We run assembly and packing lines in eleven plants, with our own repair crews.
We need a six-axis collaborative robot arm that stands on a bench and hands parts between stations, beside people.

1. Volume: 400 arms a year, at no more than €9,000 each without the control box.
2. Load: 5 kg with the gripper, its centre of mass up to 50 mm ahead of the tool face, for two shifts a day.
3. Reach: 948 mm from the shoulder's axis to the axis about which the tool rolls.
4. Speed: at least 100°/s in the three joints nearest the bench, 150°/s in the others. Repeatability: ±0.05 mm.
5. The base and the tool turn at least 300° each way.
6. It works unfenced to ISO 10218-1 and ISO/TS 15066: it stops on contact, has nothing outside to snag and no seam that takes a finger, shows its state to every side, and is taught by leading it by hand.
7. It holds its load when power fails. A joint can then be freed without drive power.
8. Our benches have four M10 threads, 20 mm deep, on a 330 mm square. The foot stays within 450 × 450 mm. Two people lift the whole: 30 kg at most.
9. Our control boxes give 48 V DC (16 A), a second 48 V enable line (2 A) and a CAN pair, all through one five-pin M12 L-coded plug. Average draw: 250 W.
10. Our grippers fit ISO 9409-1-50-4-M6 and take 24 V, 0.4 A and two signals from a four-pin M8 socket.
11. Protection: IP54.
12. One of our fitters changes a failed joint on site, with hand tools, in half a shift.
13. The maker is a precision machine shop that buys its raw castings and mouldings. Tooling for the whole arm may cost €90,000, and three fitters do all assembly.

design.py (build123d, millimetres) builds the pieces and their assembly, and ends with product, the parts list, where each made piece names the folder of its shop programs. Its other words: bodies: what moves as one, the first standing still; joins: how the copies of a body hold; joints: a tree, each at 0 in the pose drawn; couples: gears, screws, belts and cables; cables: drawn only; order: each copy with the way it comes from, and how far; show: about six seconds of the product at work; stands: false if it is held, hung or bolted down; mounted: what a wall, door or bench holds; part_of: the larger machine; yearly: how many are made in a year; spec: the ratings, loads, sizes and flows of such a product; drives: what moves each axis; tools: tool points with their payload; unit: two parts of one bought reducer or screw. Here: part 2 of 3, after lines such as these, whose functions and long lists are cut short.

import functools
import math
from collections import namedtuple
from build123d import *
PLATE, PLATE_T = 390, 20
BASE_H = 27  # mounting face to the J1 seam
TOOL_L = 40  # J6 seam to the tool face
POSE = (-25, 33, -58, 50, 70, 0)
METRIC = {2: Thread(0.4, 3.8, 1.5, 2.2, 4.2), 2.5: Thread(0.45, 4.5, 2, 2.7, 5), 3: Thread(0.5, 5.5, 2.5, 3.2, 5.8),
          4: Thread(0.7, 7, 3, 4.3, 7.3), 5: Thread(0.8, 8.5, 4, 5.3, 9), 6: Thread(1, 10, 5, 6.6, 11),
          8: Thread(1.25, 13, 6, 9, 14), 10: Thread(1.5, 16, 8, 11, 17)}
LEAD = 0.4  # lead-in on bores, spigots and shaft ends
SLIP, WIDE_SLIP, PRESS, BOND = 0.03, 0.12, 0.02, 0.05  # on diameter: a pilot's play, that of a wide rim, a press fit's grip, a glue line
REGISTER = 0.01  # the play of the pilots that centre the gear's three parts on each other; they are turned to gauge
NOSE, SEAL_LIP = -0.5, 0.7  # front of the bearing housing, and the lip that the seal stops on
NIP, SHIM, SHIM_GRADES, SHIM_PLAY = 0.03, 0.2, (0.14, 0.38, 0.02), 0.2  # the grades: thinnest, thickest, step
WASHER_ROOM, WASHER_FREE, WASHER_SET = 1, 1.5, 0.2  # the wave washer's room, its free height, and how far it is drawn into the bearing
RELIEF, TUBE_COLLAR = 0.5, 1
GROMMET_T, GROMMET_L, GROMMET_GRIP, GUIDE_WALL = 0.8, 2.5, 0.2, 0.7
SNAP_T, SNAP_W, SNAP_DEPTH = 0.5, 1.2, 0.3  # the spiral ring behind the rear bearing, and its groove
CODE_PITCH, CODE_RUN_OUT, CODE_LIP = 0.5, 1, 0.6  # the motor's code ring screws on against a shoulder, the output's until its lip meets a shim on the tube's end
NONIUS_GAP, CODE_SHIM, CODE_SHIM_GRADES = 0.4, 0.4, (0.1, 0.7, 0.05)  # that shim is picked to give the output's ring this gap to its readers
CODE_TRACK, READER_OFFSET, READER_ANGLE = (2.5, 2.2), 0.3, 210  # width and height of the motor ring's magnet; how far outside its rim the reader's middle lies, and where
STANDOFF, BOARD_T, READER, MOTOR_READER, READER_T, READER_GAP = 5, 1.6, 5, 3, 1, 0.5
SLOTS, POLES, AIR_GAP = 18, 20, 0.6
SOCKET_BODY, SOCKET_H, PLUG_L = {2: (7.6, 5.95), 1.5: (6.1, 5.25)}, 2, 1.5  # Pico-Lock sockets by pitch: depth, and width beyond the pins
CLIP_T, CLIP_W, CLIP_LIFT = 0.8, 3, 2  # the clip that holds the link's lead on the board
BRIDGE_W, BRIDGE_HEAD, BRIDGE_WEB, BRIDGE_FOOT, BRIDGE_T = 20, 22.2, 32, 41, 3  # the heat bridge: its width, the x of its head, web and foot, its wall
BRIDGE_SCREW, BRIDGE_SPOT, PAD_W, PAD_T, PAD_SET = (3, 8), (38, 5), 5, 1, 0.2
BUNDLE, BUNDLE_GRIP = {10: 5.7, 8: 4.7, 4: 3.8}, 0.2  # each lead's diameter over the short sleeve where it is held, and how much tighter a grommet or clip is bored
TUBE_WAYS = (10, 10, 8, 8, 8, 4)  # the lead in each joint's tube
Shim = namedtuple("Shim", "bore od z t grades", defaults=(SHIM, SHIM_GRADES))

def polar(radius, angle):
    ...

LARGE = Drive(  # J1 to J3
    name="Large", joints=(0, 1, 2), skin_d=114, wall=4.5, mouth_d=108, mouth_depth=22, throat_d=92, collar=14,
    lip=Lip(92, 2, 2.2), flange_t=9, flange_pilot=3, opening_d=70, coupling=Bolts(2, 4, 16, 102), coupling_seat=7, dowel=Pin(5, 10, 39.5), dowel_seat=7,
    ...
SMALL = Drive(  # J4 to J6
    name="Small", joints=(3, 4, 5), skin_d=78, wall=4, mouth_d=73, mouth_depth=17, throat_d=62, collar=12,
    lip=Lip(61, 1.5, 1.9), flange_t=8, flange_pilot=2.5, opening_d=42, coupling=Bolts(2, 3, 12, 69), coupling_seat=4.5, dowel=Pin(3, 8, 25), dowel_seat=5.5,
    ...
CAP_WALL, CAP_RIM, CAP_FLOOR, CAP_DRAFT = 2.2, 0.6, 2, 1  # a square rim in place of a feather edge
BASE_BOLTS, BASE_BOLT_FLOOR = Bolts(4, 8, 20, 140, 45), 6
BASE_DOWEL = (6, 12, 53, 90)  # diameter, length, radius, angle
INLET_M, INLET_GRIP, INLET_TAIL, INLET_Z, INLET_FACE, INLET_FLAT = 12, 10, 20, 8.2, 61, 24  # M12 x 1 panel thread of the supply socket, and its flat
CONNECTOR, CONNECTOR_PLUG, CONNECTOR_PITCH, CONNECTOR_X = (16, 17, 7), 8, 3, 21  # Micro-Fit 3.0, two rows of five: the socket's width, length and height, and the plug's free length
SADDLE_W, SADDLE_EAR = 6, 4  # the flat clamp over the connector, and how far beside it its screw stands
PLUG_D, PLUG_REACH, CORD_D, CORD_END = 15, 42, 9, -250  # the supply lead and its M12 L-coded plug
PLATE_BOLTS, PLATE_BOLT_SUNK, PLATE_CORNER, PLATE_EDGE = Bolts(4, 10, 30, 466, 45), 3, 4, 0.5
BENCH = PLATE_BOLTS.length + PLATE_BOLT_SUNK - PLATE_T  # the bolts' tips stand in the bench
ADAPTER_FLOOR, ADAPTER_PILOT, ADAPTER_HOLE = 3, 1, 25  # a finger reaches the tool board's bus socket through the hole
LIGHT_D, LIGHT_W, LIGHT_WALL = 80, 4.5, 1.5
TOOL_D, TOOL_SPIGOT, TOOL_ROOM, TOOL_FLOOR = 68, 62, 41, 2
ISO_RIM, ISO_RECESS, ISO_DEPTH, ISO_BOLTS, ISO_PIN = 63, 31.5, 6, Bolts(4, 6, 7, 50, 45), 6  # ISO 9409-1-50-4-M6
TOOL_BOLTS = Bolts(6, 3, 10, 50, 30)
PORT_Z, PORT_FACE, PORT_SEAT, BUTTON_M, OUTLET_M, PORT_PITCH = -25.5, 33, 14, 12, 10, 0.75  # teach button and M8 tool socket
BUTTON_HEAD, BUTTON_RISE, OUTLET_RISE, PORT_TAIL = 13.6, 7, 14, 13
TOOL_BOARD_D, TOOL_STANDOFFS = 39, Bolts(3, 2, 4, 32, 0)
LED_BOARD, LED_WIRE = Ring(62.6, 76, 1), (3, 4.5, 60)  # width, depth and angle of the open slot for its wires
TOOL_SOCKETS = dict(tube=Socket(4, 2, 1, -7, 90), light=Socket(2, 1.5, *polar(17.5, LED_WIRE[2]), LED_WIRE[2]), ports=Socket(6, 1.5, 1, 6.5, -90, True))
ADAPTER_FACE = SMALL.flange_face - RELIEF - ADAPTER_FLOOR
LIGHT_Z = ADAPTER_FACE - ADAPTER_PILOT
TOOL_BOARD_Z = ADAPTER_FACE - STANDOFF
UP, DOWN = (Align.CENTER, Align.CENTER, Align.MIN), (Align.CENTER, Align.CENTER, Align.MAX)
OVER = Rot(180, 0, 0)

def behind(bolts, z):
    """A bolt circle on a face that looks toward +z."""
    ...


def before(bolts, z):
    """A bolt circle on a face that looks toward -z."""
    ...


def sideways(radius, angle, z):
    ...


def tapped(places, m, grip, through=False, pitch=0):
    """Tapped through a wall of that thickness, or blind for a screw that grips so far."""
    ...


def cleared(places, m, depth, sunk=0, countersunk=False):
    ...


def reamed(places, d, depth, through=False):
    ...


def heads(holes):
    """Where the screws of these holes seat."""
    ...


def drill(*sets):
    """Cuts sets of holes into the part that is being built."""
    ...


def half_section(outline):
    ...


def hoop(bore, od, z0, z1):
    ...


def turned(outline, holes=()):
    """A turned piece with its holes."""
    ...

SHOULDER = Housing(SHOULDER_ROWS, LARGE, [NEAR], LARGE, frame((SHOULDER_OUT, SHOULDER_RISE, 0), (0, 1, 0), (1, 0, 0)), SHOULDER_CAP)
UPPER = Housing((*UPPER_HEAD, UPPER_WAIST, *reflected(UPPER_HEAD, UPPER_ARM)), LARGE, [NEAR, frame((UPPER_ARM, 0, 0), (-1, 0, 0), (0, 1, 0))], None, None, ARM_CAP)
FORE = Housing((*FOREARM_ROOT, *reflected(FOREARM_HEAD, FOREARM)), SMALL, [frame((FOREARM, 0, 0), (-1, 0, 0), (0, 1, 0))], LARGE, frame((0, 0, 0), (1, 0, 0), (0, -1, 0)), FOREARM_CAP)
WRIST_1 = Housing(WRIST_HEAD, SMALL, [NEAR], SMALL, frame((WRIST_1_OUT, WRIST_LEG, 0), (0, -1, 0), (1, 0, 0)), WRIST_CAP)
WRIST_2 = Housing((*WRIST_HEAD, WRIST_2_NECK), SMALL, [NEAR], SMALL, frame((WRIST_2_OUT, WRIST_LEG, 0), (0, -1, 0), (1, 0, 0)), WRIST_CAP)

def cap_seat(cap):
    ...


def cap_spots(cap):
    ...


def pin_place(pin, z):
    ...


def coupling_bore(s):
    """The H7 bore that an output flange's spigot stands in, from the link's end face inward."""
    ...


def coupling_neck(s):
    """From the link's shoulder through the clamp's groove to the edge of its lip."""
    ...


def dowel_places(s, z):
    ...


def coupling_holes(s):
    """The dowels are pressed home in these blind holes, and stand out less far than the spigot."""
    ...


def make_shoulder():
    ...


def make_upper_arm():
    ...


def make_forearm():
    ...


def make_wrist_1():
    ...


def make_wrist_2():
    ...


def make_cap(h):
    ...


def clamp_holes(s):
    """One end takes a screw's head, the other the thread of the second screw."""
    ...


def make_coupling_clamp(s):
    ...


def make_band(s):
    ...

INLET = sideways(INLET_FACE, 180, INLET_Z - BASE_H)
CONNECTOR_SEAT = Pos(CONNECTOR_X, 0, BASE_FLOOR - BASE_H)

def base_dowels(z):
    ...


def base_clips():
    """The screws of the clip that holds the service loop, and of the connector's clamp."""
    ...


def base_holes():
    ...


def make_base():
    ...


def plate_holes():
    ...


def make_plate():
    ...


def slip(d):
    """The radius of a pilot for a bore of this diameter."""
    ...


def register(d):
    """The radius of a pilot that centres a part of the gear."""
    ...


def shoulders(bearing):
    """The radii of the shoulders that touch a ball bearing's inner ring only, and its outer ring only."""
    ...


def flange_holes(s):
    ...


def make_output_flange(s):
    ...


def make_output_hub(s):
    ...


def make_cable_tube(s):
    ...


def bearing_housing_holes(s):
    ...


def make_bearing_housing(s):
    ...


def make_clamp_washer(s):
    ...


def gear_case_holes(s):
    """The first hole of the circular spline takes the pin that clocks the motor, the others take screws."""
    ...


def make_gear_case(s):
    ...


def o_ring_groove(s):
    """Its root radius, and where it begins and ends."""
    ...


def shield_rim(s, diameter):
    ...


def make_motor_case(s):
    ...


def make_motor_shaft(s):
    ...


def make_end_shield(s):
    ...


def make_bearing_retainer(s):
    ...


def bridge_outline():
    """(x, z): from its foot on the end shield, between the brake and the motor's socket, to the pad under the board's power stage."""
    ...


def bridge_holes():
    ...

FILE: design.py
def make_heat_bridge():
    with BuildPart() as bridge:
        with BuildSketch(Plane.XZ):
            Polygon(*bridge_outline(), align=None)
        extrude(amount=BRIDGE_W / 2, both=True)
        drill(bridge_holes())
    return bridge.part


def board_corners(s):
    return [*s.board, *[(x, -y) for x, y in s.board[::-1]]]


def standoff_spots(s):
    return [polar(s.brake_bolts.circle / 2, a) for a in s.standoffs]


def reader_spots(s):
    """The two chips on the output's ring, and the one on the motor's."""
    return [(0, s.reader_r), (0, -s.reader_r)], polar(s.codes[1] + READER_OFFSET, READER_ANGLE)


def make_drive_board(s):
    with BuildPart() as board:
        with BuildSketch():
            Polygon(*board_corners(s)[::-1], align=None)
            Circle(s.tube.bore / 2, mode=Mode.SUBTRACT)
            with Locations(*standoff_spots(s)):
                Circle(METRIC[s.brake_bolts.m].clear / 2, mode=Mode.SUBTRACT)
        extrude(amount=BOARD_T)
    return board.part


# ================================================================ tool end, about the J6 seam
BUTTON, OUTLET = sideways(PORT_FACE, 180, PORT_Z), sideways(PORT_FACE, 0, PORT_Z)
LED_WIRE_Z = LIGHT_Z - LED_BOARD.width - 0.8


def adapter_outline():
    s = SMALL
    return [(ADAPTER_HOLE / 2, ADAPTER_FACE, LEAD), (TOOL_SPIGOT / 2, ADAPTER_FACE), (TOOL_SPIGOT / 2, LIGHT_Z, 0.3), (LIGHT_D / 2, LIGHT_Z), (LIGHT_D / 2, s.flange_face - 2), (s.skin_d / 2, s.flange_face),
            *coupling_neck(s), *coupling_bore(s), (ADAPTER_HOLE / 2, s.flange_face - RELIEF)]


def adapter_holes():
    s = SMALL
    return dict(dowel=coupling_holes(s), tool=cleared(behind(TOOL_BOLTS, s.joint_z), TOOL_BOLTS.m, s.joint_z - ADAPTER_FACE, sunk=TOOL_BOLTS.m + RELIEF),
                standoffs=tapped(behind(TOOL_STANDOFFS, s.flange_face - RELIEF), TOOL_STANDOFFS.m, ADAPTER_FLOOR, through=True))


def make_tool_adapter():
    return turned(adapter_outline(), adapter_holes().values())


def light_ring_outline():
    inner, outer, front = TOOL_SPIGOT / 2 + 0.1, LIGHT_D / 2, LIGHT_Z - LIGHT_W
    return [(inner, front), (outer, front, 0.8), (outer, LIGHT_Z), (outer - LIGHT_WALL, LIGHT_Z), (outer - LIGHT_WALL, front + LIGHT_WALL), (inner, front + LIGHT_WALL)]


def make_light_ring():
    return turned(light_ring_outline())


def tool_flange_outline():
    """Its face is ISO 9409-1-50-4-M6: a 63 h8 rim round a 31.5 H7 recess."""
    floor, step = ISO_DEPTH - TOOL_L, LIGHT_Z - LIGHT_W
    return [(0, floor), (ISO_RECESS / 2, floor), (ISO_RECESS / 2, -TOOL_L, LEAD), (slip(ISO_RIM), -TOOL_L, LEAD), (slip(ISO_RIM), floor), (TOOL_D / 2, floor, 0.8), (TOOL_D / 2, step),
            (slip(TOOL_SPIGOT), step), (slip(TOOL_SPIGOT), ADAPTER_FACE, 0.3), (TOOL_ROOM / 2, ADAPTER_FACE, LEAD), (TOOL_ROOM / 2, floor + TOOL_FLOOR), (0, floor + TOOL_FLOOR)]


def tool_flange_holes():
    ports = {name: tapped([sideways(TOOL_D / 2, angle, PORT_Z)], m, (TOOL_D - TOOL_ROOM) / 2 + 0.5, True, PORT_PITCH)._replace(counterbore=PORT_SEAT, sunk=TOOL_D / 2 - PORT_FACE)
             for name, angle, m in (("button", 180, BUTTON_M), ("outlet", 0, OUTLET_M))}
    return dict(tool=tapped(before(ISO_BOLTS, -TOOL_L), ISO_BOLTS.m, ISO_BOLTS.length), pin=reamed([Pos(0, ISO_BOLTS.circle / 2, -TOOL_L) * OVER], ISO_PIN, ISO_DEPTH),
                adapter=tapped(behind(TOOL_BOLTS, ADAPTER_FACE), TOOL_BOLTS.m, TOOL_BOLTS.length + ADAPTER_FACE - heads(adapter_holes()["tool"])[0].position.Z), **ports)


def make_tool_flange():
    with BuildPart() as flange:
        revolve(half_section(tool_flange_outline()), Axis.Z)
        with Locations(Pos(0, 0, ADAPTER_FACE) * Rot(0, 0, LED_WIRE[2])):
            Box(TOOL_D / 2, *LED_WIRE[:2], align=(Align.MIN, Align.CENTER, Align.MAX), mode=Mode.SUBTRACT)
        drill(*tool_flange_holes().values())
    return flange.part


def make_tool_board():
    with BuildPart() as board:
        with BuildSketch():
            Circle(TOOL_BOARD_D / 2)
            with PolarLocations(TOOL_STANDOFFS.circle / 2, TOOL_STANDOFFS.count, TOOL_STANDOFFS.start):
                Circle(METRIC[TOOL_STANDOFFS.m].clear / 2, mode=Mode.SUBTRACT)
        extrude(amount=BOARD_T)
    return board.part


def make_led_board():
    return turned(hoop(LED_BOARD.bore, LED_BOARD.od, 0, LED_BOARD.width))


# ================================================================ bought parts
@functools.cache
def make_screw(m, length, standard="ISO4762"):
    thread, r = METRIC[m], m / 2
    head = {"ISO4762": [(r, 0), (thread.head / 2, 0), (thread.head / 2, m, 0.1 * m), (0, m)],
            "ISO10642": [(r, -0.62 * m), (1.12 * m, 0), (0, 0)],
            "ISO7380": [(r, 0), (0.94 * m, 0), (0.94 * m, 0.1 * m), (0.75 * m, 0.37 * m), (0.4 * m, 0.56 * m), (0, 0.56 * m)],
            "ISO7045": [(r, 0), (0.8 * m + 0.4, 0), (0.8 * m + 0.4, 0.8 * m, 0.35 * m), (0, 0.8 * m)]}[standard]
    with BuildPart() as screw:
        revolve(half_section([(0, -length), (r, -length, 0.12 * m), *head]), Axis.Z)
        with BuildSketch(Plane.XY.offset(head[-1][1])):
            if standard == "ISO7045":
                Rectangle(m, 0.2 * m)
                Rectangle(0.2 * m, m)
            else:
                RegularPolygon(thread.key / 2 * (1 if standard == "ISO4762" else 0.75), 6, major_radius=False)
        extrude(amount=-0.45 * m, mode=Mode.SUBTRACT)
    return screw.part


def make_dowel(d, length):
    return turned([(0, 0), (d / 2, 0, 0.1 * d), (d / 2, length, 0.1 * d), (0, length)])


def make_standoff(m, stud):
    with BuildPart() as standoff:
        with BuildSketch():
            RegularPolygon(0.75 * m + 0.5, 6, major_radius=False, rotation=30)
        extrude(amount=STANDOFF)
        Cylinder(m / 2, stud, align=DOWN)
        with Locations((0, 0, STANDOFF)):
            Hole(m / 2, STANDOFF - 1)
    return standoff.part


def make_roller_rings(s):
    """Outer and inner ring of the crossed roller bearing."""
    pitch, half, middle, z0, z1 = s.rollers[0] / 2, 0.7 * s.rollers[1], s.bearing_z + s.bearing.width / 2, s.bearing_z, s.bearing_top
    outer = [(pitch + 0.25, z0), (s.bearing.od / 2, z0, 0.6), (s.bearing.od / 2, z1, 0.6), (pitch + 0.25, z1), (pitch + 0.25, middle + half), (pitch + 0.25 + half, middle), (pitch + 0.25, middle - half)]
    inner = [(s.bearing.bore / 2, z0, 0.6), (pitch - 0.25, z0), (pitch - 0.25, middle - half), (pitch, middle - half), (pitch + half + 0.15, middle), (pitch, middle + half), (pitch - 0.25, middle + half),
             (pitch - 0.25, z1), (s.bearing.bore / 2, z1, 0.6)]
    return turned(outer), turned(inner)


def make_ball_rings(bearing):
    """Outer and inner ring of a ball bearing."""
    pitch, ball = (bearing.bore + bearing.od) / 4, (bearing.od - bearing.bore) / 8
    rings = []
    for bore, od, bead, mode in ((2 * pitch + 1.3 * ball, bearing.od, ball + 0.05, Mode.SUBTRACT), (bearing.bore, 2 * pitch - 1.3 * ball, ball, Mode.ADD)):
        with BuildPart() as ring:
            revolve(half_section([(*corner, 0.2) for corner in hoop(bore, od, 0, bearing.width)]), Axis.Z)
            with Locations((0, 0, bearing.width / 2)):
                Torus(pitch, bead, mode=mode)
        rings.append(ring.part)
    return rings


def shims(s):
    """The shim at each clamped bearing ring, and the one that lies within the thread of the output's code ring."""
    return {"outer shim": Shim(s.seal.od, s.bearing.od - SHIM_PLAY, s.bearing_z - SHIM), "inner shim": Shim(s.bearing.bore + SHIM_PLAY, s.seal.bore - 1, s.bearing_z - SHIM),
            "rear shim": Shim(math.floor(2 * shoulders(s.rear)[1]), s.rear.od - SHIM_PLAY, s.rear_top),
            "code shim": Shim(s.tube.bore + SHIM_PLAY, s.tube_thread - CODE_PITCH - SHIM_PLAY, s.tube_top, CODE_SHIM, CODE_SHIM_GRADES)}


def make_shim(s, name):
    shim = shims(s)[name]
    return turned(hoop(shim.bore, shim.od, 0, shim.t))


def make_shaft_seal(seal):
    """Its open side, toward +z, faces the grease."""
    lip, rim, top, t = seal.bore / 2 - 0.15, seal.od / 2 + 0.08, seal.width, (seal.od - seal.bore) / 10
    return turned([(lip + 0.7 * t, 0), (rim, 0, 0.3 * t), (rim, top), (rim - t, top), (rim - t, t), (lip + 1.5 * t, t), (lip + 1.1 * t, top), (lip + 0.5 * t, top), (lip, top - 0.7 * t)])


def make_o_ring(s):
    with BuildPart() as ring:
        Torus((s.spline_d - s.cord) / 2, s.cord / 2)
    return ring.part


def make_circular_spline(s):
    holes = cleared(behind(s.spline_bolts, s.spline_top), s.spline_bolts.m, s.spline_w)
    bore, rim = s.cup_d / 2 + 0.3, register(s.spline_d)
    return turned([(bore, s.spline_z), (rim, s.spline_z, LEAD), (rim, s.spline_top, LEAD), (bore, s.spline_top)], [holes])


def make_flexspline(s):
    r, t, boss, z, top = s.cup_d / 2, s.cup_wall, s.boss.od / 2, s.cup_z, s.cup_z + s.boss.width
    outline = [(s.boss.bore / 2, z, 0.3), (boss, z), (boss, z + t), (r - t / 2, z + t, 2.5 * t), (r - t / 2, s.spline_z - t), (r, s.spline_z), (r, s.spline_top), (r - 1.5 * t, s.spline_top),
               (r - 1.5 * t, z + 2 * t, 2 * t), (boss, z + 2 * t), (boss, top), (s.boss.bore / 2, top)]
    return turned(outline, [cleared(behind(s.cup_bolts, top), s.cup_bolts.m, s.boss.width)])


def make_wave_generator(s):
    rim, top, pitch, ball = s.cup_d / 2 - 1.5 * s.cup_wall - 0.1, s.shaft_z + s.wave_pilot, 0.41 * s.cup_d, 0.035 * s.cup_d
    seat, middle = (s.front.bore + PRESS / 2 + REGISTER) / 2, (s.spline_z + top) / 2
    with BuildPart() as plug:
        revolve(half_section([(s.shaft_bore / 2, s.spline_z), (rim, s.spline_z, 0.3), (rim, top), (pitch + 0.8 * ball, top), (pitch + 0.8 * ball, middle), (pitch - 0.8 * ball, middle),
                              (pitch - 0.8 * ball, top), (seat, top, 0.3), (seat, s.shaft_z), (s.shaft_bore / 2, s.shaft_z)]), Axis.Z)
        with Locations((0, 0, middle + 0.2)):
            with PolarLocations(pitch, 23):
                Sphere(ball)
        drill(wave_holes(s))
    return plug.part


def wave_holes(s):
    return cleared(before(s.wave_bolts, s.spline_z), s.wave_bolts.m, s.shaft_z - s.spline_z)


def make_stator_stack(s):
    with BuildPart() as stack:
        with BuildSketch(Plane.XY.offset(s.stack_z)):
            Circle(s.stator_d / 2)
            Circle(s.stator_bore / 2, mode=Mode.SUBTRACT)
            with PolarLocations(s.stator_bore / 2, SLOTS):
                Rectangle(2.4, 1.2, mode=Mode.SUBTRACT)
        extrude(amount=s.stack)
    return stack.part


def make_stator_windings(s):
    """The ends of the coils, on both faces of the stack."""
    inner, outer = s.stator_bore / 2 + 1.3, s.stator_d / 2 - s.stator_rim
    with BuildPart() as coils:
        for face, tip in ((s.stack_z, s.stack_z - s.winding), (s.stack_z + s.stack, s.winding_top)):
            revolve(half_section([(inner, face), (outer, face), (outer, tip, 0.8), (inner, tip, 0.8)]), Axis.Z)
            with Locations((0, 0, tip)):
                with PolarLocations((inner + outer) / 2, SLOTS):
                    Box(outer - inner + 2, 1, 1.5 * s.winding, mode=Mode.SUBTRACT)
    return coils.part


def make_rotor(s):
    outer = s.stator_bore / 2 - AIR_GAP
    with BuildPart() as rotor:
        with BuildSketch(Plane.XY.offset(s.rotor_z)):
            Circle(outer)
            Circle(s.rotor_bore / 2, mode=Mode.SUBTRACT)
            with PolarLocations(outer, POLES):
                Rectangle(outer - s.rotor_bore / 2, 0.5, mode=Mode.SUBTRACT)
        extrude(amount=s.rotor_top - s.rotor_z)
    return rotor.part


def make_wave_washer(s):
    """It preloads the front bearing, which is free to slide."""
    strip, waves, _ = s.washer
    wave = (WASHER_ROOM + WASHER_SET - strip) / 2
    rims = [Edge.make_spline([(*polar(radius, a), wave + wave * math.cos(math.radians(waves * a))) for a in (k * 45 / waves for k in range(8 * waves))], periodic=True)
            for radius in (shoulders(s.front)[1] - 0.1, s.front.od / 2 - 0.1)]
    with BuildPart() as washer:
        extrude(Face.make_surface_from_curves(*rims), amount=strip, dir=(0, 0, 1))
    return washer.part


def make_snap_ring(s):
    bore = s.rear.bore - 2 * SNAP_DEPTH
    return turned(hoop(bore, bore + 2 * SNAP_W, s.rear_top, s.rear_top + SNAP_T - 0.04))


def brake_holes(s):
    return dict(screws=cleared(behind(s.brake_bolts, s.brake_top), s.brake_bolts.m, s.brake_l),
                standoffs=tapped([Pos(*spot, s.brake_top) for spot in standoff_spots(s)], s.brake_bolts.m, s.stud))


def make_brake(s):
    """Friction plate, armature and coil body, drawn released."""
    bore, rim, room, z0, z1 = s.brake_seat[0] / 2 + 1, s.brake_d / 2, s.brake_bolts.circle / 2 - s.brake_bolts.m, s.brake_z + 1.4, s.brake_z + 1.6 + s.brake_disc
    return turned([(bore, s.brake_z), (rim, s.brake_z), (rim, z0), (rim - 0.6, z0), (rim - 0.6, z1), (rim, z1), (rim, s.brake_top, LEAD), (bore, s.brake_top), (bore, z1), (room, z1), (room, z0), (bore, z0)],
                  brake_holes(s).values())


def make_brake_disc(s):
    round_d, flats = s.brake_seat
    with BuildPart() as disc:
        with BuildSketch(Plane.XY.offset(s.brake_z + 1.5)):
            Circle(s.brake_bolts.circle / 2 - s.brake_bolts.m - RELIEF)
            Circle(round_d / 2 + SLIP, mode=Mode.SUBTRACT)
            with PolarLocations(flats / 2 + SLIP, 2):
                Rectangle(round_d - flats, 0.6 * round_d, align=(Align.MIN, Align.CENTER))
        extrude(amount=s.brake_disc)
    return disc.part


def make_code_rings(s):
    """The motor's ring on the shaft, with its magnet in a rebate of the rim, and within it the output's ring on the tube."""
    seat, hub, tube, (inner, outer), web = s.code_seat / 2, s.brake_seat[0] / 2 + RELIEF, s.tube_thread / 2, s.codes, s.brake_top + RELIEF
    motor = [(seat, s.code_z, 0.3), (hub, s.code_z), (hub, web), (outer, web), (outer, s.code_top), (inner + RELIEF, s.code_top), (inner + RELIEF, web + 0.8), (seat, web + 0.8)]
    output = [(tube, s.shaft_top + RELIEF, 0.3), (seat - RELIEF, s.shaft_top + RELIEF), (seat - RELIEF, web + 1.3), (inner, web + 1.3), (inner, s.nonius_top), (s.tube.bore / 2, s.nonius_top),
              (s.tube.bore / 2, s.nonius_top - CODE_LIP), (tube, s.nonius_top - CODE_LIP)]
    return turned(motor), turned(output)


def make_reader(size):
    with BuildPart() as chip:
        Box(size, size, READER_T, align=DOWN)
    return chip.part


def grip_bore(ways):
    return round(BUNDLE[ways] - BUNDLE_GRIP, 1)


def guide_bore(s):
    return s.tube.bore - 2 * GUIDE_WALL


def make_grommet(s, bore):
    """It is squeezed by its hole. Bored under its lead, it grips it; bored wide, it only keeps the cores off the hole's edge."""
    r = s.tube.bore / 2
    return turned([(bore / 2, -GROMMET_L), (r + GROMMET_GRIP, -GROMMET_L, 0.3), (r + GROMMET_GRIP, 0), (r + GROMMET_T, 0), (r + GROMMET_T, GROMMET_T), (bore / 2, GROMMET_T, 0.3)])


def clip_bore(s):
    return grip_bore(s.sockets["link"].ways)


def clip_centre(s):
    """Where the bundle lies, from the screw that holds the clip."""
    return s.brake_bolts.m + 1 + CLIP_W / 2, 0, CLIP_T + CLIP_LIFT + BUNDLE[s.sockets["link"].ways] / 2


def make_lead_clip(s):
    (x, _, z), m, bore = clip_centre(s), s.brake_bolts.m, clip_bore(s)
    with BuildPart() as clip:
        with BuildSketch():
            Circle(m)
            Rectangle(x + CLIP_W / 2, 2 * m, align=(Align.MIN, Align.CENTER))
            Circle(METRIC[m].clear / 2, mode=Mode.SUBTRACT)
        extrude(amount=CLIP_T)
        with BuildSketch(Plane.YZ.offset(x)):
            Rectangle(2 * m, z, align=(Align.CENTER, Align.MIN))
            with Locations((0, z)):
                Circle(bore / 2 + CLIP_T)
                Circle(bore / 2, mode=Mode.SUBTRACT)
                Rectangle(0.6 * bore, bore, align=(Align.CENTER, Align.MIN), mode=Mode.SUBTRACT)
        extrude(amount=CLIP_W / 2, both=True)
    return clip.part


def make_thermal_pad():
    with BuildPart() as pad:
        with Locations((BRIDGE_HEAD, 0, LARGE.board_z)):
            Box(PAD_W, BRIDGE_W, PAD_T, align=(Align.MIN, Align.CENTER, Align.MAX))
    return pad.part


def socket_place(socket, z):
    """The middle of its mouth, on a board whose underside lies at z."""
    return Pos(socket.x, socket.y, z + BOARD_T * (not socket.under)) * Rot(0, 0, socket.angle) * Rot(180 * socket.under, 0, 0)


def make_socket(socket):
    """A side-entry socket with its keyed, latching plug."""
    depth, margin = SOCKET_BODY[socket.pitch]
    width = (socket.ways - 1) * socket.pitch + margin
    with BuildPart() as mated:
        Box(depth, width, SOCKET_H, align=(Align.MAX, Align.CENTER, Align.MIN))
        with Locations((0, 0, 0.2)):
            Box(PLUG_L, width - 2, SOCKET_H - 0.2, align=(Align.MIN, Align.CENTER, Align.MIN))
        with Locations((-depth, 0, SOCKET_H)):
            with GridLocations(0, socket.pitch, 1, socket.ways):
                Box(3, 0.6, SOCKET_H, mode=Mode.SUBTRACT)
    return mated.part


def make_button():
    """Teach button: pressed, it lets the arm be led by hand."""
    return turned([(0, -PORT_TAIL - 4), (3.5, -PORT_TAIL - 4), (3.5, -PORT_TAIL), (BUTTON_M / 2, -PORT_TAIL), (BUTTON_M / 2, 0), (BUTTON_HEAD / 2, 0), (BUTTON_HEAD / 2, 3, 0.8), (4.5, 3), (4.5, BUTTON_RISE, 1), (0, BUTTON_RISE)])


def make_outlet():
    """M8 A-coded tool socket."""
    return turned([(0, -PORT_TAIL), (OUTLET_M / 2, -PORT_TAIL), (OUTLET_M / 2, 0), (6.5, 0), (6.5, 3, 0.5), (5, 3), (5, OUTLET_RISE, 0.4), (4, OUTLET_RISE), (4, 5), (2.7, 5), (2.7, OUTLET_RISE - 1), (0, OUTLET_RISE - 1)])


def make_inlet():
    """M12 L-coded panel plug for 48 V, the enable line and the bus."""
    return turned([(0, -INLET_TAIL), (4.5, -INLET_TAIL), (4.5, -INLET_GRIP), (INLET_M / 2, -INLET_GRIP), (INLET_M / 2, 0), (PLUG_D / 2, 0), (PLUG_D / 2, 4, 0.5), (INLET_M / 2, 4), (INLET_M / 2, 13, 0.5), (0, 13)])


def make_base_connector():
    """An in-line socket on the inlet's pigtail, with the latching plug of J1's lead in it."""
    width, length, height = CONNECTOR
    with BuildPart() as mated:
        with Locations((0, -CONNECTOR_PLUG / 2)):
            Box(width, length, height, align=UP)
        with Locations((0, length / 2, 0.2)):
            Box(width - 0.4, CONNECTOR_PLUG, height - 0.4, align=UP)
            Box(CONNECTOR_PITCH, CONNECTOR_PLUG, height + 3, align=UP)
    return mated.part


def make_connector_clamp():
    """About its screw."""
    width, _, height = CONNECTOR
    with BuildPart() as clamp:
        with BuildSketch():
            Circle(SADDLE_W / 2)
            Rectangle(SADDLE_EAR, SADDLE_W, align=(Align.MIN, Align.CENTER))
            Circle(METRIC[LARGE.brake_bolts.m].clear / 2, mode=Mode.SUBTRACT)
        extrude(amount=CLIP_T)
        with Locations((SADDLE_EAR + width / 2, 0)):
            Box(width + 2 * CLIP_T, SADDLE_W, height + CLIP_T, align=UP)
            Box(width, SADDLE_W, height, align=UP, mode=Mode.SUBTRACT)
    return clamp.part


def make_supply_plug():
    r = PLUG_D / 2
    return turned([(INLET_M / 2, 5), (r, 5, 0.5), (r, 18), (r - 1, 18), (r - 1, 19), (r - 0.3, 19), (r - 0.3, 32), (CORD_D / 2 + 1, PLUG_REACH), (0, PLUG_REACH), (0, 13), (INLET_M / 2, 13)])


# ================================================================ the arm, joint by joint
def turn(angle):
    return Rot(0, 0, angle)


def chain():
    """Where each housing lies, and each drive's case and output."""
    q, output = POSE, Pos(0, 0, BENCH + PLATE_T + BASE_H)
    shoulder = output * turn(q[0]) * SHOULDER.mouths[0].inverse()
    upper = shoulder * SHOULDER.coupling * turn(q[1]) * UPPER.mouths[0].inverse()
    fore = upper * UPPER.mouths[1] * turn(180 + q[2]) * FORE.coupling.inverse()
    wrist_1 = fore * FORE.mouths[0] * turn(180 - q[3]) * WRIST_1.coupling.inverse()
    wrist_2 = wrist_1 * WRIST_1.mouths[0] * turn(180 - q[4]) * WRIST_2.coupling.inverse()
    cases = [place * mouth for place, h in zip((shoulder, upper, fore, wrist_1, wrist_2), HOUSINGS) for mouth in h.mouths]
    outputs = [output, shoulder * SHOULDER.coupling, fore * FORE.coupling, wrist_1 * WRIST_1.coupling, wrist_2 * WRIST_2.coupling, cases[5] * turn(-q[5])]
    return (shoulder, upper, fore, wrist_1, wrist_2), cases, outputs


HOUSINGS = (SHOULDER, UPPER, FORE, WRIST_1, WRIST_2)
LINKS, CASES, OUTPUTS = chain()
BASE, TOOL = OUTPUTS[0], OUTPUTS[5]
SIZES = (LARGE, LARGE, LARGE, SMALL, SMALL, SMALL)
COVERS = [h.cap for h in HOUSINGS for _ in h.mouths]
CAPS = [case * cap_seat(cap) for case, cap in zip(CASES, COVERS)]
JOINTS = ("base", "shoulder", "elbow", "wrist 1", "wrist 2", "wrist 3")
BODIES = ("foot", "shoulder", "upper arm", "forearm", "first wrist", "second wrist", "tool end")
CASE_BODY, OUTPUT_BODY = [BODIES[k] for k in (1, 2, 2, 3, 4, 5)], [BODIES[k] for k in (0, 1, 3, 4, 5, 6)]
ROTOR_BODY = [f"{joint} rotor" for joint in JOINTS]
HERE = (Location(),)
ALUMINIUM, WHITE, RUBBER, GROUND = "aluminium 6061-T6", "#f4f4f2 paint", "black rubber", "ground steel"

# One kind of piece: the bodies that carry it joint by joint, its places in the joint, its entry in the product, and the joints that have it.
Kind = namedtuple("Kind", "bodies places entry joints")


def made(material, finish):
    return dict(material=material, finish=finish)

def bought(name, material, finish, grams, **more):
    return dict(bought=name, material=material, finish=finish, grams=grams, **more)


def screws(m, length, standard="ISO4762", finish="blackened steel"):
    return dict(bought=f"{standard} M{m}x{length}", finish=finish)


def thread(place, m, start, end, male=False, pitch=0):
    return dict(male=male, d=m, pitch=pitch or METRIC[m].pitch, **{"from": point(place, 0, 0, start), "to": point(place, 0, 0, end)})


def point(place, x=0, y=0, z=0):
    return [round(v, 3) for v in (place * Pos(x, y, z)).position]


def way(place, x=0, y=0, z=1):
    return [round(v, 6) for v in ((place * Pos(x, y, z)).position - place.position).normalized()]


def standoff_entry(s):
    m = s.brake_bolts.m
    return bought(f"male-female hexagon standoff M{m} x {STANDOFF} + {s.stud}, brass", "brass", "brass", s.grams["standoff"],
                  threads=[thread(Location(), m, 0, -s.stud, male=True), thread(Location(), m, STANDOFF, 1)])


def seal_entry(seal, grams):
    return bought("rotary shaft seal {} x {} x {}, nbr".format(*seal), "rubber NBR", RUBBER, grams)


def dowel_entry(pin):
    return dict(bought=f"ISO2338 {pin.d}x{pin.length}")


def socket_entry(socket):
    return bought(f"Pico-Lock board socket with latching plug, {socket.ways} ways, {socket.pitch} mm pitch", "PA6-GF30", "black plastic", round(0.1 * socket.ways + 0.1, 1))


def shim_entry(bore, od, _, t, grades):
    return bought(f"shim ring {bore:g} x {od:g} x {t}, steel, " + "picked from {} to {} in steps of {}".format(*grades), "spring steel", "bright steel",
                  round(7.85e-3 * t * math.pi / 4 * (od ** 2 - bore ** 2), 2))


def grip_entry(s, ways):
    return bought(f"slit strain-relief cable bush for a {s.tube.bore} mm bore and a {BUNDLE[ways]} mm bundle", "rubber NBR", RUBBER, 0.4)


def shield_screw(s):
    return (*s.shield_bolts[1:3], "ISO10642" if s.shield_radial else "ISO7380")


def board_screw(s):
    return s.brake_bolts.m, s.board_screw, "ISO7380" if s is LARGE else "ISO7045"


@functools.cache
def kit(s):
    """All that makes one joint of this size."""
    case, output, rotor = (functools.partial(Kind, bodies, joints=s.joints) for bodies in (CASE_BODY, OUTPUT_BODY, ROTOR_BODY))
    rollers = "crossed roller bearing {} x {} x {}, split outer ring".format(*s.bearing)
    gear = f"strain wave reducer, high-torque cup component set {s.gear}, {s.ratio} to 1, hollow wave generator"
    motor = f"frameless torque motor {s.stator_d} x {s.stack}, bore {s.rotor_bore}, 48 V, {s.torque} N m, {s.amps} A, with thermistor"
    brake = f"hollow spring-applied brake {s.holding} N m, 48 V {s.coil} W, {s.brake_d} x {s.brake_l}"
    (chip, pairs, bits), (outputs, commutator), halves, top = s.reader, reader_spots(s), [turn(0), turn(180)], s.board_z + BOARD_T
    posts = [Pos(*spot, top) for spot in standoff_spots(s)]
    mouth, (first, _, last) = Pos(0, 0, s.flange_face) * OVER, s.joints
    kinds = {
        "output flange": output(HERE, made("aluminium 7075-T6", "aluminium")),
        "output hub": output(HERE, made("alloy steel 42CrMo4", "blackened steel")),
        "cable tube": output(HERE, made("case-hardening steel 16MnCr5", "blackened steel")),
        "clamp washer": output([Pos(0, 0, s.cup_z + s.boss.width)], made("alloy steel 42CrMo4", "steel")),
        "coupling clamp": output(halves, made("alloy steel 42CrMo4", "blackened steel")),
        "band": output(HERE, made("rubber EPDM", s.band)),
        "bearing housing": case(HERE, made(ALUMINIUM, "aluminium")),
        "gear case": case(HERE, made(ALUMINIUM, "aluminium")),
        "motor case": case(HERE, made(ALUMINIUM, "aluminium")),
        "end shield": case(HERE, made(ALUMINIUM, "aluminium")),
        "bearing retainer": case([Pos(0, 0, s.retainer_z)], made("alloy steel 42CrMo4", "steel")),
        "drive board": case([Pos(0, 0, s.board_z)], made("FR4", "green")),
        "motor shaft": rotor(HERE, made("stainless steel 303", "stainless steel")),
        "roller bearing outer ring": case(HERE, bought(rollers, "bearing steel", GROUND, s.grams["rollers"][0])),
        "roller bearing inner ring": output(HERE, bought(rollers, "bearing steel", GROUND, s.grams["rollers"][1])),
        "circular spline": case(HERE, bought(gear, "ductile iron", "steel", s.grams["gear"][0])),
        "flexspline": output(HERE, bought(gear, "alloy steel", GROUND, s.grams["gear"][1])),
        "wave generator": rotor(HERE, bought(gear, "bearing steel", GROUND, s.grams["gear"][2])),
        "stator": case(HERE, bought(motor, "laminated silicon steel", "steel", s.grams["motor"][0])),
        "windings": case(HERE, bought(motor, "copper, potted", "copper", s.grams["motor"][1])),
        "rotor": rotor(HERE, bought(motor, "steel ring with neodymium magnets", "nickel", s.grams["motor"][2])),
        "brake": case(HERE, bought(brake, "mild steel S235", "zinc steel", s.grams["brake"][0], threads=[thread(place, s.brake_bolts.m, 0, -s.stud - 0.6) for place in brake_holes(s)["standoffs"].places])),
        "brake disc": rotor(HERE, bought(brake, "steel disc with linings", "black", s.grams["brake"][1])),
        "motor code ring": rotor(HERE, bought(f"magnetic encoder ring {2 * s.codes[1]:g}, {POLES // 2} pole pairs, axial, track {CODE_TRACK[0]} x {CODE_TRACK[1]}, 0.65 T, on a hub M{s.code_seat} x {CODE_PITCH}",
                                              "steel with a bonded magnet rim", "dark grey", s.grams["codes"][0],
                                              threads=[thread(Location(), s.code_seat, s.code_z + CODE_RUN_OUT, s.brake_top + 1.3, pitch=CODE_PITCH)])),
        "output code ring": output(HERE, bought(f"magnetic encoder ring {2 * s.codes[0]:g}, nonius, {pairs} pole pairs, absolute {bits} bit, on a hub M{s.tube_thread} x {CODE_PITCH}", "steel with a ferrite rim", "dark grey",
                                                s.grams["codes"][1], threads=[thread(Location(), s.tube_thread, s.shaft_top + RELIEF + CODE_RUN_OUT, s.nonius_top - CODE_LIP, pitch=CODE_PITCH)])),
        "reader": case([Pos(*spot, s.board_z) for spot in outputs], bought(f"off-axis magnetic encoder reader chip {chip}, 5 V", "epoxy", "black plastic", 0.1)),
        "motor reader": case([Pos(*commutator, s.board_z) * turn(READER_ANGLE)], bought("magnetic angle sensor chip MA732, 14 bit, 3.3 V", "epoxy", "black plastic", 0.05)),
        "shaft seal": case([Pos(0, 0, NOSE + SEAL_LIP)], seal_entry(s.seal, s.grams["seal"])),
        "tube seal": rotor([Pos(0, 0, s.shaft_z + s.tube_seal.width) * OVER], seal_entry(s.tube_seal, s.grams["tube_seal"])),
        "O-ring": case([Pos(0, 0, sum(o_ring_groove(s)[1:]) / 2)], dict(bought=f"ORING {s.spline_d - 2 * s.cord:g}x{s.cord}", material="rubber NBR", finish=RUBBER)),
        "wave washer": case([Pos(0, 0, s.washer_z)], bought(f"wave spring washer for bearing {s.bearings[0]}, {WASHER_FREE} free, {s.washer[2]} N at {WASHER_ROOM}", "spring steel", "bright steel", s.grams["washer"], flexible=True)),
        "snap ring": rotor(HERE, bought(f"light spiral retaining ring for a {s.rear.bore} mm shaft", "spring steel", "bright steel", 0.3, flexible=True)),
        "grommet": output([mouth], bought(f"slit open grommet for a {s.tube.bore} mm bore", "rubber NBR", RUBBER, 0.2), joints=s.joints if s is LARGE else s.joints[:2]),
        "board grommet": case([Pos(0, 0, top)], grip_entry(s, TUBE_WAYS[first]), joints=s.joints[:2]),
        "narrow board grommet": case([Pos(0, 0, top)], grip_entry(s, TUBE_WAYS[last]), joints=(last,)),
        "lead clip": case(posts[:1], bought(f"screw-down cable clip for a {BUNDLE[s.sockets['link'].ways]} mm bundle", "PA6", "white plastic", 0.3)),
        "dowel": output(dowel_places(s, s.joint_z - s.dowel_seat), dowel_entry(s.dowel)),
        "mounting pin": case([pin_place(s.mounting_pin, s.mouth_depth - s.mounting_pin.length / 2)], dowel_entry(s.mounting_pin)),
        "spline pin": case(behind(s.spline_bolts, s.spline_top + s.pin_seat - 1 - s.spline_pin.length)[:1], dowel_entry(s.spline_pin)),
        "standoff": case([Pos(*spot, s.brake_top) for spot in standoff_spots(s)], standoff_entry(s)),
        "mounting screw": case(heads(bearing_housing_holes(s)["mounting"]), screws(*s.mounting[1:3])),
        "closing screw": case(heads(bearing_housing_holes(s)["closing"]), screws(*s.closing[1:3])),
        "spline screw": case(heads(gear_case_holes(s)["spline"]), screws(*s.spline_bolts[1:3])),
        "shield screw": case(shield_rim(s, s.case_d) if s.shield_radial else behind(s.shield_bolts, s.brake_z), screws(*shield_screw(s))),
        "retainer screw": case(behind(s.retainer_bolts, s.brake_z), screws(*s.retainer_bolts[1:3], "ISO10642")),
        "brake screw": case(behind(s.brake_bolts, s.brake_top), screws(*s.brake_bolts[1:3])),
        "board screw": case([posts[0] * Pos(0, 0, CLIP_T), *posts[1:]], screws(*board_screw(s), "zinc steel")),
        "wave screw": rotor(wave_holes(s).places, screws(*s.wave_bolts[1:3])),
        "cup screw": output(behind(s.cup_bolts, s.cup_z + s.boss.width + s.clamp_t), screws(*s.cup_bolts[1:3])),
        "output screw": output(heads(flange_holes(s)["output"]), screws(*s.output[1:3])),
        "coupling screw": output([half * heads(clamp_holes(s)["head"])[0] for half in halves], screws(*s.coupling[1:3]))}
    if s.bridge:
        kinds |= {"heat bridge": case(HERE, made("aluminium 6063-T6", "aluminium")), "bridge screw": case(bridge_holes().places, screws(*BRIDGE_SCREW)),
                  "thermal pad": case(HERE, bought(f"self-adhesive insulating thermal gap pad {PAD_T} mm, 5 W/mK", "silicone", "#7f8fa6 rubber", 0.3))}
    if s is SMALL:
        kinds["tool grommet"] = output([mouth], grip_entry(s, TUBE_WAYS[last]), joints=(last,))
    for (name, shim), carried in zip(shims(s).items(), (case, output, case, output)):
        kinds[name] = carried([Pos(0, 0, shim.z)], shim_entry(*shim))
    for end, ring, number, z in zip(("front", "rear"), (s.front, s.rear), s.bearings, (s.front_z, s.rear_z)):
        # radial clearance C3 of ISO 5753: the press fit and the stainless shaft's growth when warm take up part of it
        name = "deep groove ball bearing {}, {} x {} x {}, sealed, clearance C3".format(number, *ring)
        kinds[f"{end} bearing outer ring"] = case([Pos(0, 0, z)], bought(name, "bearing steel", GROUND, s.grams[end][0]))
        kinds[f"{end} bearing inner ring"] = rotor([Pos(0, 0, z)], bought(name, "bearing steel", GROUND, s.grams[end][1]))
    kinds.update({f"{name} socket": case([socket_place(socket, s.board_z)], socket_entry(socket)) for name, socket in s.sockets.items()})
    return kinds


def fitted(s, name):
    """The places of one kind of piece, in all joints of its size."""
    kind = kit(s)[name]
    return [(OUTPUTS if kind.bodies is OUTPUT_BODY else CASES)[j] * place for j in kind.joints for place in kind.places]


def copies(j, *names):
    """The names of these pieces' copies in one joint."""
    s = SIZES[j]
    kinds = {name: kit(s)[name] for name in names if name in kit(s) and j in kit(s)[name].joints}
    return [f"{s.name} {name}-{kind.joints.index(j) * len(kind.places) + k + 1}" for name, kind in kinds.items() for k in range(len(kind.places))]


def numbered(name, count, first=1):
    return [f"{name}-{k}" for k in range(first, first + count)]


def cap_screws(s):
    return [CAPS[j] * Pos(*spot, CAP_FLOOR) for j in s.joints for spot in cap_spots(COVERS[j])]


TOOL_BOARD = Pos(0, 0, TOOL_BOARD_Z - BOARD_T)
TOOL_POSTS = before(TOOL_STANDOFFS, ADAPTER_FACE)

if __name__ == "__main__":
    def many(piece, places):
        return [place * piece for place in places]

    assembly = Compound(children=[
        Pos(0, 0, BENCH) * make_plate(),  # Mounting plate-1
        *many(make_screw(*PLATE_BOLTS[1:3]), [Pos(0, 0, BENCH) * place for place in heads(plate_holes()["corners"])]),  # Plate bolt
        *many(make_dowel(*BASE_DOWEL[:2]), base_dowels(BENCH + PLATE_T - BASE_DOWEL[1] / 2)),  # Base dowel
        BASE * make_base(),  # Base-1
        *many(make_screw(*BASE_BOLTS[1:3]), [BASE * place for place in heads(base_holes()["bolts"])]),  # Base bolt
        BASE * INLET * make_inlet(),  # Supply inlet-1
        BASE * INLET * make_supply_plug(),  # Supply plug-1
        BASE * CONNECTOR_SEAT * make_base_connector(),  # Base connector-1
        BASE * base_clips()[0] * make_lead_clip(LARGE),  # Base lead clip-1
        BASE * base_clips()[1] * make_connector_clamp(),  # Connector clamp-1
        *many(make_screw(*board_screw(LARGE)), [BASE * place * Pos(0, 0, CLIP_T) for place in base_clips()]),  # Base clip screw
        LINKS[0] * make_shoulder(),  # Shoulder housing-1
        LINKS[1] * make_upper_arm(),  # Upper arm-1
        LINKS[2] * make_forearm(),  # Forearm-1
        LINKS[3] * make_wrist_1(),  # First wrist housing-1
        LINKS[4] * make_wrist_2(),  # Second wrist housing-1
        CAPS[0] * make_cap(SHOULDER),  # Shoulder cap-1
        *many(make_cap(UPPER), CAPS[1:3]),  # Arm cap
        CAPS[3] * make_cap(FORE),  # Forearm cap-1
        *many(make_cap(WRIST_1), CAPS[4:]),  # Wrist cap
        *many(make_screw(*LARGE.cap_screw), cap_screws(LARGE)),  # Large cap screw
        *many(make_screw(*SMALL.cap_screw), cap_screws(SMALL)),  # Small cap screw
        TOOL * make_tool_adapter(),  # Tool adapter-1
        TOOL * make_light_ring(),  # Light ring-1
        TOOL * make_tool_flange(),  # Tool flange-1
        TOOL * TOOL_BOARD * make_tool_board(),  # Tool board-1
        TOOL * Pos(0, 0, LIGHT_Z) * OVER * make_led_board(),  # LED board-1
        TOOL * BUTTON * make_button(),  # Teach button-1
        TOOL * OUTLET * make_outlet(),  # Tool outlet-1
        TOOL * TOOL_BOARD * socket_place(TOOL_SOCKETS["tube"], 0) * make_socket(TOOL_SOCKETS["tube"]),  # Tool tube socket-1
        TOOL * TOOL_BOARD * socket_place(TOOL_SOCKETS["light"], 0) * make_socket(TOOL_SOCKETS["light"]),  # Tool light socket-1
        TOOL * TOOL_BOARD * socket_place(TOOL_SOCKETS["ports"], 0) * make_socket(TOOL_SOCKETS["ports"]),  # Tool ports socket-1
        *many(make_standoff(TOOL_STANDOFFS.m, SMALL.stud), [TOOL * place for place in TOOL_POSTS]),  # Tool standoff
        *many(make_screw(*board_screw(SMALL)), [TOOL * place * Pos(0, 0, STANDOFF + BOARD_T) for place in TOOL_POSTS]),  # Tool board screw
        *many(make_screw(*TOOL_BOLTS[1:3]), [TOOL * place for place in heads(adapter_holes()["tool"])]),  # Tool screw
        *many(make_output_flange(LARGE), fitted(LARGE, "output flange")),  # Large output flange
        *many(make_output_hub(LARGE), fitted(LARGE, "output hub")),  # Large output hub
        *many(make_cable_tube(LARGE), fitted(LARGE, "cable tube")),  # Large cable tube
        *many(make_clamp_washer(LARGE), fitted(LARGE, "clamp washer")),  # Large clamp washer
        *many(make_coupling_clamp(LARGE), fitted(LARGE, "coupling clamp")),  # Large coupling clamp
        *many(make_band(LARGE), fitted(LARGE, "band")),  # Large band
        *many(make_bearing_housing(LARGE), fitted(LARGE, "bearing housing")),  # Large bearing housing
        *many(make_gear_case(LARGE), fitted(LARGE, "gear case")),  # Large gear case
        *many(make_motor_case(LARGE), fitted(LARGE, "motor case")),  # Large motor case
        *many(make_end_shield(LARGE), fitted(LARGE, "end shield")),  # Large end shield
        *many(make_bearing_retainer(LARGE), fitted(LARGE, "bearing retainer")),  # Large bearing retainer
        *many(make_heat_bridge(), fitted(LARGE, "heat bridge")),  # Large heat bridge
        *many(make_thermal_pad(), fitted(LARGE, "thermal pad")),  # Large thermal pad
        *many(make_screw(*BRIDGE_SCREW), fitted(LARGE, "bridge screw")),  # Large bridge screw
        *many(make_drive_board(LARGE), fitted(LARGE, "drive board")),  # Large drive board
        *many(make_motor_shaft(LARGE), fitted(LARGE, "motor shaft")),  # Large motor shaft
        *many(make_roller_rings(LARGE)[0], fitted(LARGE, "roller bearing outer ring")),  # Large roller bearing outer ring
        *many(make_roller_rings(LARGE)[1], fitted(LARGE, "roller bearing inner ring")),  # Large roller bearing inner ring
        *many(make_circular_spline(LARGE), fitted(LARGE, "circular spline")),  # Large circular spline
        *many(make_flexspline(LARGE), fitted(LARGE, "flexspline")),  # Large flexspline
        *many(make_wave_generator(LARGE), fitted(LARGE, "wave generator")),  # Large wave generator
        *many(make_stator_stack(LARGE), fitted(LARGE, "stator")),  # Large stator
        *many(make_stator_windings(LARGE), fitted(LARGE, "windings")),  # Large windings
        *many(make_rotor(LARGE), fitted(LARGE, "rotor")),  # Large rotor
        *many(make_brake(LARGE), fitted(LARGE, "brake")),  # Large brake
        *many(make_brake_disc(LARGE), fitted(LARGE, "brake disc")),  # Large brake disc
        *many(make_code_rings(LARGE)[0], fitted(LARGE, "motor code ring")),  # Large motor code ring
        *many(make_code_rings(LARGE)[1], fitted(LARGE, "output code ring")),  # Large output code ring
        *many(make_ball_rings(LARGE.front)[0], fitted(LARGE, "front bearing outer ring")),  # Large front bearing outer ring
        *many(make_ball_rings(LARGE.front)[1], fitted(LARGE, "front bearing inner ring")),  # Large front bearing inner ring
        *many(make_ball_rings(LARGE.rear)[0], fitted(LARGE, "rear bearing outer ring")),  # Large rear bearing outer ring
        *many(make_ball_rings(LARGE.rear)[1], fitted(LARGE, "rear bearing inner ring")),  # Large rear bearing inner ring
        *many(make_reader(READER), fitted(LARGE, "reader")),  # Large reader
        *many(make_reader(MOTOR_READER), fitted(LARGE, "motor reader")),  # Large motor reader
        *many(make_shaft_seal(LARGE.seal), fitted(LARGE, "shaft seal")),  # Large shaft seal
        *many(make_shaft_seal(LARGE.tube_seal), fitted(LARGE, "tube seal")),  # Large tube seal
        *many(make_o_ring(LARGE), fitted(LARGE, "O-ring")),  # Large O-ring
        *many(make_wave_washer(LARGE), fitted(LARGE, "wave washer")),  # Large wave washer
        *many(make_snap_ring(LARGE), fitted(LARGE, "snap ring")),  # Large snap ring
        *many(make_shim(LARGE, "outer shim"), fitted(LARGE, "outer shim")),  # Large outer shim
        *many(make_shim(LARGE, "inner shim"), fitted(LARGE, "inner shim")),  # Large inner shim
        *many(make_shim(LARGE, "rear shim"), fitted(LARGE, "rear shim")),  # Large rear shim
        *many(make_shim(LARGE, "code shim"), fitted(LARGE, "code shim")),  # Large code shim
        *many(make_grommet(LARGE, guide_bore(LARGE)), fitted(LARGE, "grommet")),  # Large grommet
        *many(make_grommet(LARGE, grip_bore(TUBE_WAYS[0])), fitted(LARGE, "board grommet")),  # Large board grommet
        *many(make_grommet(LARGE, grip_bore(TUBE_WAYS[2])), fitted(LARGE, "narrow board grommet")),  # Large narrow board grommet
        *many(make_lead_clip(LARGE), fitted(LARGE, "lead clip")),  # Large lead clip
        *many(make_dowel(*LARGE.mounting_pin[:2]), fitted(LARGE, "mounting pin")),  # Large mounting pin
        *many(make_dowel(*LARGE.spline_pin[:2]), fitted(LARGE, "spline pin")),  # Large spline pin
        *many(make_dowel(*LARGE.dowel[:2]), fitted(LARGE, "dowel")),  # Large dowel
        *many(make_standoff(LARGE.brake_bolts.m, LARGE.stud), fitted(LARGE, "standoff")),  # Large standoff
        *many(make_socket(LARGE.sockets["link"]), fitted(LARGE, "link socket")),  # Large link socket
        *many(make_socket(LARGE.sockets["tube"]), fitted(LARGE, "tube socket")),  # Large tube socket
        *many(make_socket(LARGE.sockets["motor"]), fitted(LARGE, "motor socket")),  # Large motor socket
        *many(make_socket(LARGE.sockets["brake"]), fitted(LARGE, "brake socket")),  # Large brake socket
        *many(make_socket(LARGE.sockets["thermistor"]), fitted(LARGE, "thermistor socket")),  # Large thermistor socket
        *many(make_screw(*LARGE.mounting[1:3]), fitted(LARGE, "mounting screw")),  # Large mounting screw
        *many(make_screw(*LARGE.closing[1:3]), fitted(LARGE, "closing screw")),  # Large closing screw
        *many(make_screw(*LARGE.retainer_bolts[1:3], "ISO10642"), fitted(LARGE, "retainer screw")),  # Large retainer screw
        *many(make_screw(*LARGE.spline_bolts[1:3]), fitted(LARGE, "spline screw")),  # Large spline screw
        *many(make_screw(*shield_screw(LARGE)), fitted(LARGE, "shield screw")),  # Large shield screw
        *many(make_screw(*LARGE.brake_bolts[1:3]), fitted(LARGE, "brake screw")),  # Large brake screw
        *many(make_screw(*board_screw(LARGE)), fitted(LARGE, "board screw")),  # Large board screw
        *many(make_screw(*LARGE.wave_bolts[1:3]), fitted(LARGE, "wave screw")),  # Large wave screw
        *many(make_screw(*LARGE.cup_bolts[1:3]), fitted(LARGE, "cup screw")),  # Large cup screw
        *many(make_screw(*LARGE.output[1:3]), fitted(LARGE, "output screw")),  # Large output screw
        *many(make_screw(*LARGE.coupling[1:3]), fitted(LARGE, "coupling screw")),  # Large coupling screw
        *many(make_output_flange(SMALL), fitted(SMALL, "output flange")),  # Small output flange
        *many(make_output_hub(SMALL), fitted(SMALL, "output hub")),  # Small output hub
        *many(make_cable_tube(SMALL), fitted(SMALL, "cable tube")),  # Small cable tube
        *many(make_clamp_washer(SMALL), fitted(SMALL, "clamp washer")),  # Small clamp washer
        *many(make_coupling_clamp(SMALL), fitted(SMALL, "coupling clamp")),  # Small coupling clamp
        *many(make_band(SMALL), fitted(SMALL, "band")),  # Small band
        *many(make_bearing_housing(SMALL), fitted(SMALL, "bearing housing")),  # Small bearing housing
        *many(make_gear_case(SMALL), fitted(SMALL, "gear case")),  # Small gear case
        *many(make_motor_case(SMALL), fitted(SMALL, "motor case")),  # Small motor case
        *many(make_end_shield(SMALL), fitted(SMALL, "end shield")),  # Small end shield
        *many(make_bearing_retainer(SMALL), fitted(SMALL, "bearing retainer")),  # Small bearing retainer
        *many(make_drive_board(SMALL), fitted(SMALL, "drive board")),  # Small drive board
        *many(make_motor_shaft(SMALL), fitted(SMALL, "motor shaft")),  # Small motor shaft
        *many(make_roller_rings(SMALL)[0], fitted(SMALL, "roller bearing outer ring")),  # Small roller bearing outer ring
        *many(make_roller_rings(SMALL)[1], fitted(SMALL, "roller bearing inner ring")),  # Small roller bearing inner ring
        *many(make_circular_spline(SMALL), fitted(SMALL, "circular spline")),  # Small circular spline
        *many(make_flexspline(SMALL), fitted(SMALL, "flexspline")),  # Small flexspline
        *many(make_wave_generator(SMALL), fitted(SMALL, "wave generator")),  # Small wave generator
        *many(make_stator_stack(SMALL), fitted(SMALL, "stator")),  # Small stator
        *many(make_stator_windings(SMALL), fitted(SMALL, "windings")),  # Small windings
        *many(make_rotor(SMALL), fitted(SMALL, "rotor")),  # Small rotor
        *many(make_brake(SMALL), fitted(SMALL, "brake")),  # Small brake
        *many(make_brake_disc(SMALL), fitted(SMALL, "brake disc")),  # Small brake disc
        *many(make_code_rings(SMALL)[0], fitted(SMALL, "motor code ring")),  # Small motor code ring
        *many(make_code_rings(SMALL)[1], fitted(SMALL, "output code ring")),  # Small output code ring
        *many(make_ball_rings(SMALL.front)[0], fitted(SMALL, "front bearing outer ring")),  # Small front bearing outer ring
        *many(make_ball_rings(SMALL.front)[1], fitted(SMALL, "front bearing inner ring")),  # Small front bearing inner ring
        *many(make_ball_rings(SMALL.rear)[0], fitted(SMALL, "rear bearing outer ring")),  # Small rear bearing outer ring
        *many(make_ball_rings(SMALL.rear)[1], fitted(SMALL, "rear bearing inner ring")),  # Small rear bearing inner ring
        *many(make_reader(READER), fitted(SMALL, "reader")),  # Small reader
        *many(make_reader(MOTOR_READER), fitted(SMALL, "motor reader")),  # Small motor reader
        *many(make_shaft_seal(SMALL.seal), fitted(SMALL, "shaft seal")),  # Small shaft seal
        *many(make_shaft_seal(SMALL.tube_seal), fitted(SMALL, "tube seal")),  # Small tube seal
        *many(make_o_ring(SMALL), fitted(SMALL, "O-ring")),  # Small O-ring
        *many(make_wave_washer(SMALL), fitted(SMALL, "wave washer")),  # Small wave washer
        *many(make_snap_ring(SMALL), fitted(SMALL, "snap ring")),  # Small snap ring
        *many(make_shim(SMALL, "outer shim"), fitted(SMALL, "outer shim")),  # Small outer shim
        *many(make_shim(SMALL, "inner shim"), fitted(SMALL, "inner shim")),  # Small inner shim
        *many(make_shim(SMALL, "rear shim"), fitted(SMALL, "rear shim")),  # Small rear shim
        *many(make_shim(SMALL, "code shim"), fitted(SMALL, "code shim")),  # Small code shim
        *many(make_grommet(SMALL, guide_bore(SMALL)), fitted(SMALL, "grommet")),  # Small grommet
        *many(make_grommet(SMALL, grip_bore(TUBE_WAYS[3])), fitted(SMALL, "board grommet")),  # Small board grommet
        *many(make_grommet(SMALL, grip_bore(TUBE_WAYS[5])), fitted(SMALL, "narrow board grommet")),  # Small narrow board grommet
        *many(make_grommet(SMALL, grip_bore(TUBE_WAYS[5])), fitted(SMALL, "tool grommet")),  # Small tool grommet
        *many(make_lead_clip(SMALL), fitted(SMALL, "lead clip")),  # Small lead clip
        *many(make_dowel(*SMALL.mounting_pin[:2]), fitted(SMALL, "mounting pin")),  # Small mounting pin
        *many(make_dowel(*SMALL.spline_pin[:2]), fitted(SMALL, "spline pin")),  # Small spline pin
        *many(make_dowel(*SMALL.dowel[:2]), fitted(SMALL, "dowel")),  # Small dowel
        *many(make_standoff(SMALL.brake_bolts.m, SMALL.stud), fitted(SMALL, "standoff")),  # Small standoff
        *many(make_socket(SMALL.sockets["link"]), fitted(SMALL, "link socket")),  # Small link socket
        *many(make_socket(SMALL.sockets["tube"]), fitted(SMALL, "tube socket")),  # Small tube socket
        *many(make_socket(SMALL.sockets["motor"]), fitted(SMALL, "motor socket")),  # Small motor socket
        *many(make_socket(SMALL.sockets["brake"]), fitted(SMALL, "brake socket")),  # Small brake socket
        *many(make_socket(SMALL.sockets["thermistor"]), fitted(SMALL, "thermistor socket")),  # Small thermistor socket
        *many(make_screw(*SMALL.mounting[1:3]), fitted(SMALL, "mounting screw")),  # Small mounting screw
        *many(make_screw(*SMALL.closing[1:3]), fitted(SMALL, "closing screw")),  # Small closing screw
        *many(make_screw(*SMALL.retainer_bolts[1:3], "ISO10642"), fitted(SMALL, "retainer screw")),  # Small retainer screw
        *many(make_screw(*SMALL.spline_bolts[1:3]), fitted(SMALL, "spline screw")),  # Small spline screw
        *many(make_screw(*shield_screw(SMALL)), fitted(SMALL, "shield screw")),  # Small shield screw
        *many(make_screw(*SMALL.brake_bolts[1:3]), fitted(SMALL, "brake screw")),  # Small brake screw
        *many(make_screw(*board_screw(SMALL)), fitted(SMALL, "board screw")),  # Small board screw
        *many(make_screw(*SMALL.wave_bolts[1:3]), fitted(SMALL, "wave screw")),  # Small wave screw
        *many(make_screw(*SMALL.cup_bolts[1:3]), fitted(SMALL, "cup screw")),  # Small cup screw
        *many(make_screw(*SMALL.output[1:3]), fitted(SMALL, "output screw")),  # Small output screw
        *many(make_screw(*SMALL.coupling[1:3]), fitted(SMALL, "coupling screw")),  # Small coupling screw
    ])


# ================================================================ order of assembly
def put(names, place, x=0, y=0, z=1, travel=60):
    return {"put": [names] if isinstance(names, str) else names, "from": way(place, x, y, z), "travel": travel}


def radial(j, name, frames, travel=25):
    return [put(copy, frames[j] * place, travel=travel) for copy, place in zip(copies(j, name), kit(SIZES[j])[name].places)]


def drive_steps(j):
    """A drive is closed, wired, run and zeroed to its dowel slot on the bench, then goes into its housing from the front.
    The flexspline, held on an arbor, enters the circular spline first; the wave generator follows while its shaft is turned, before the brake is on.
    Each clamped bearing ring and its seat are measured before they go together, and the shim is picked to suit.
    The code shim is picked from two depths: of the tube's end under the standoffs, which are tried on for it, and of the readers' faces under the board."""
    def rear(*names):
        return put(copies(j, *names), CASES[j], travel=120)

    def front(*names):
        return put(copies(j, *names), CASES[j], z=-1, travel=120)

    def group(name, steps, z):
        return [{"group": f"{JOINTS[j]} {name}", "steps": steps}, put(f"@{JOINTS[j]} {name}", CASES[j], z=z, travel=130)]

    rotor = [rear("motor shaft"), front("tube seal"), rear("rotor"), front("front bearing outer ring", "front bearing inner ring")]
    motor = [rear("motor case"), rear("stator", "windings"), rear("wave washer"), *group("rotor", rotor, 1), rear("end shield"), *radial(j, "shield screw", CASES),
             rear("rear bearing outer ring", "rear bearing inner ring"), {"put": copies(j, "snap ring"), "in_place": "wound"}, rear("rear shim"), rear("bearing retainer"), rear("retainer screw"),
             front("O-ring"), front("wave generator"), front("wave screw")]
    cup = [rear("output hub"), front("cable tube"), rear("flexspline"), rear("clamp washer"), rear("cup screw")]
    bearing = [rear("bearing housing"), rear("shaft seal"), rear("outer shim"), rear("roller bearing outer ring", "roller bearing inner ring")]
    board = [rear("drive board"), rear("link socket", "tube socket"), front("motor socket", "brake socket", "thermistor socket", "reader", "motor reader")]
    cooling = [rear("heat bridge"), rear("bridge screw"), rear("thermal pad")] if SIZES[j].bridge else []
    drive = [rear("gear case"), rear("mounting pin", "spline pin"), rear("circular spline"), *group("cup", cup, -1), *group("motor", motor, 1), front("spline screw"),
             *group("bearing", bearing, -1), front("closing screw"), front("inner shim"), front("output flange"), front("output screw"),
             rear("brake", "brake disc"), rear("brake screw"), rear("motor code ring"), rear("code shim"), rear("output code ring"), rear("standoff"), *cooling,
             *group("board", board, 1), rear("lead clip"), rear("board screw"), rear("board grommet", "narrow board grommet"), front("grommet", "tool grommet")]
    return [*group("drive", drive, -1), front("mounting screw")]


def coupling_steps(j):
    """The clamp's two screws lie level at the base and the shoulder; the band is stretched over it once they are tight."""
    halves = [put(name, OUTPUTS[j], y=side, z=0, travel=70) for name, side in zip(copies(j, "coupling clamp"), (1, -1))]
    return [*halves, *radial(j, "coupling screw", OUTPUTS, 120), {"put": copies(j, "band"), "in_place": "opened"}]


def dowel_steps(piece):
    return [put(copies(j, "dowel"), OUTPUTS[j]) for j, coupled in enumerate(COUPLED) if coupled == piece]


def link_group(name, housing_name, *joints):
    return {"group": name, "steps": [{"put": [housing_name]}, *dowel_steps(housing_name), *(step for j in joints for step in drive_steps(j))]}
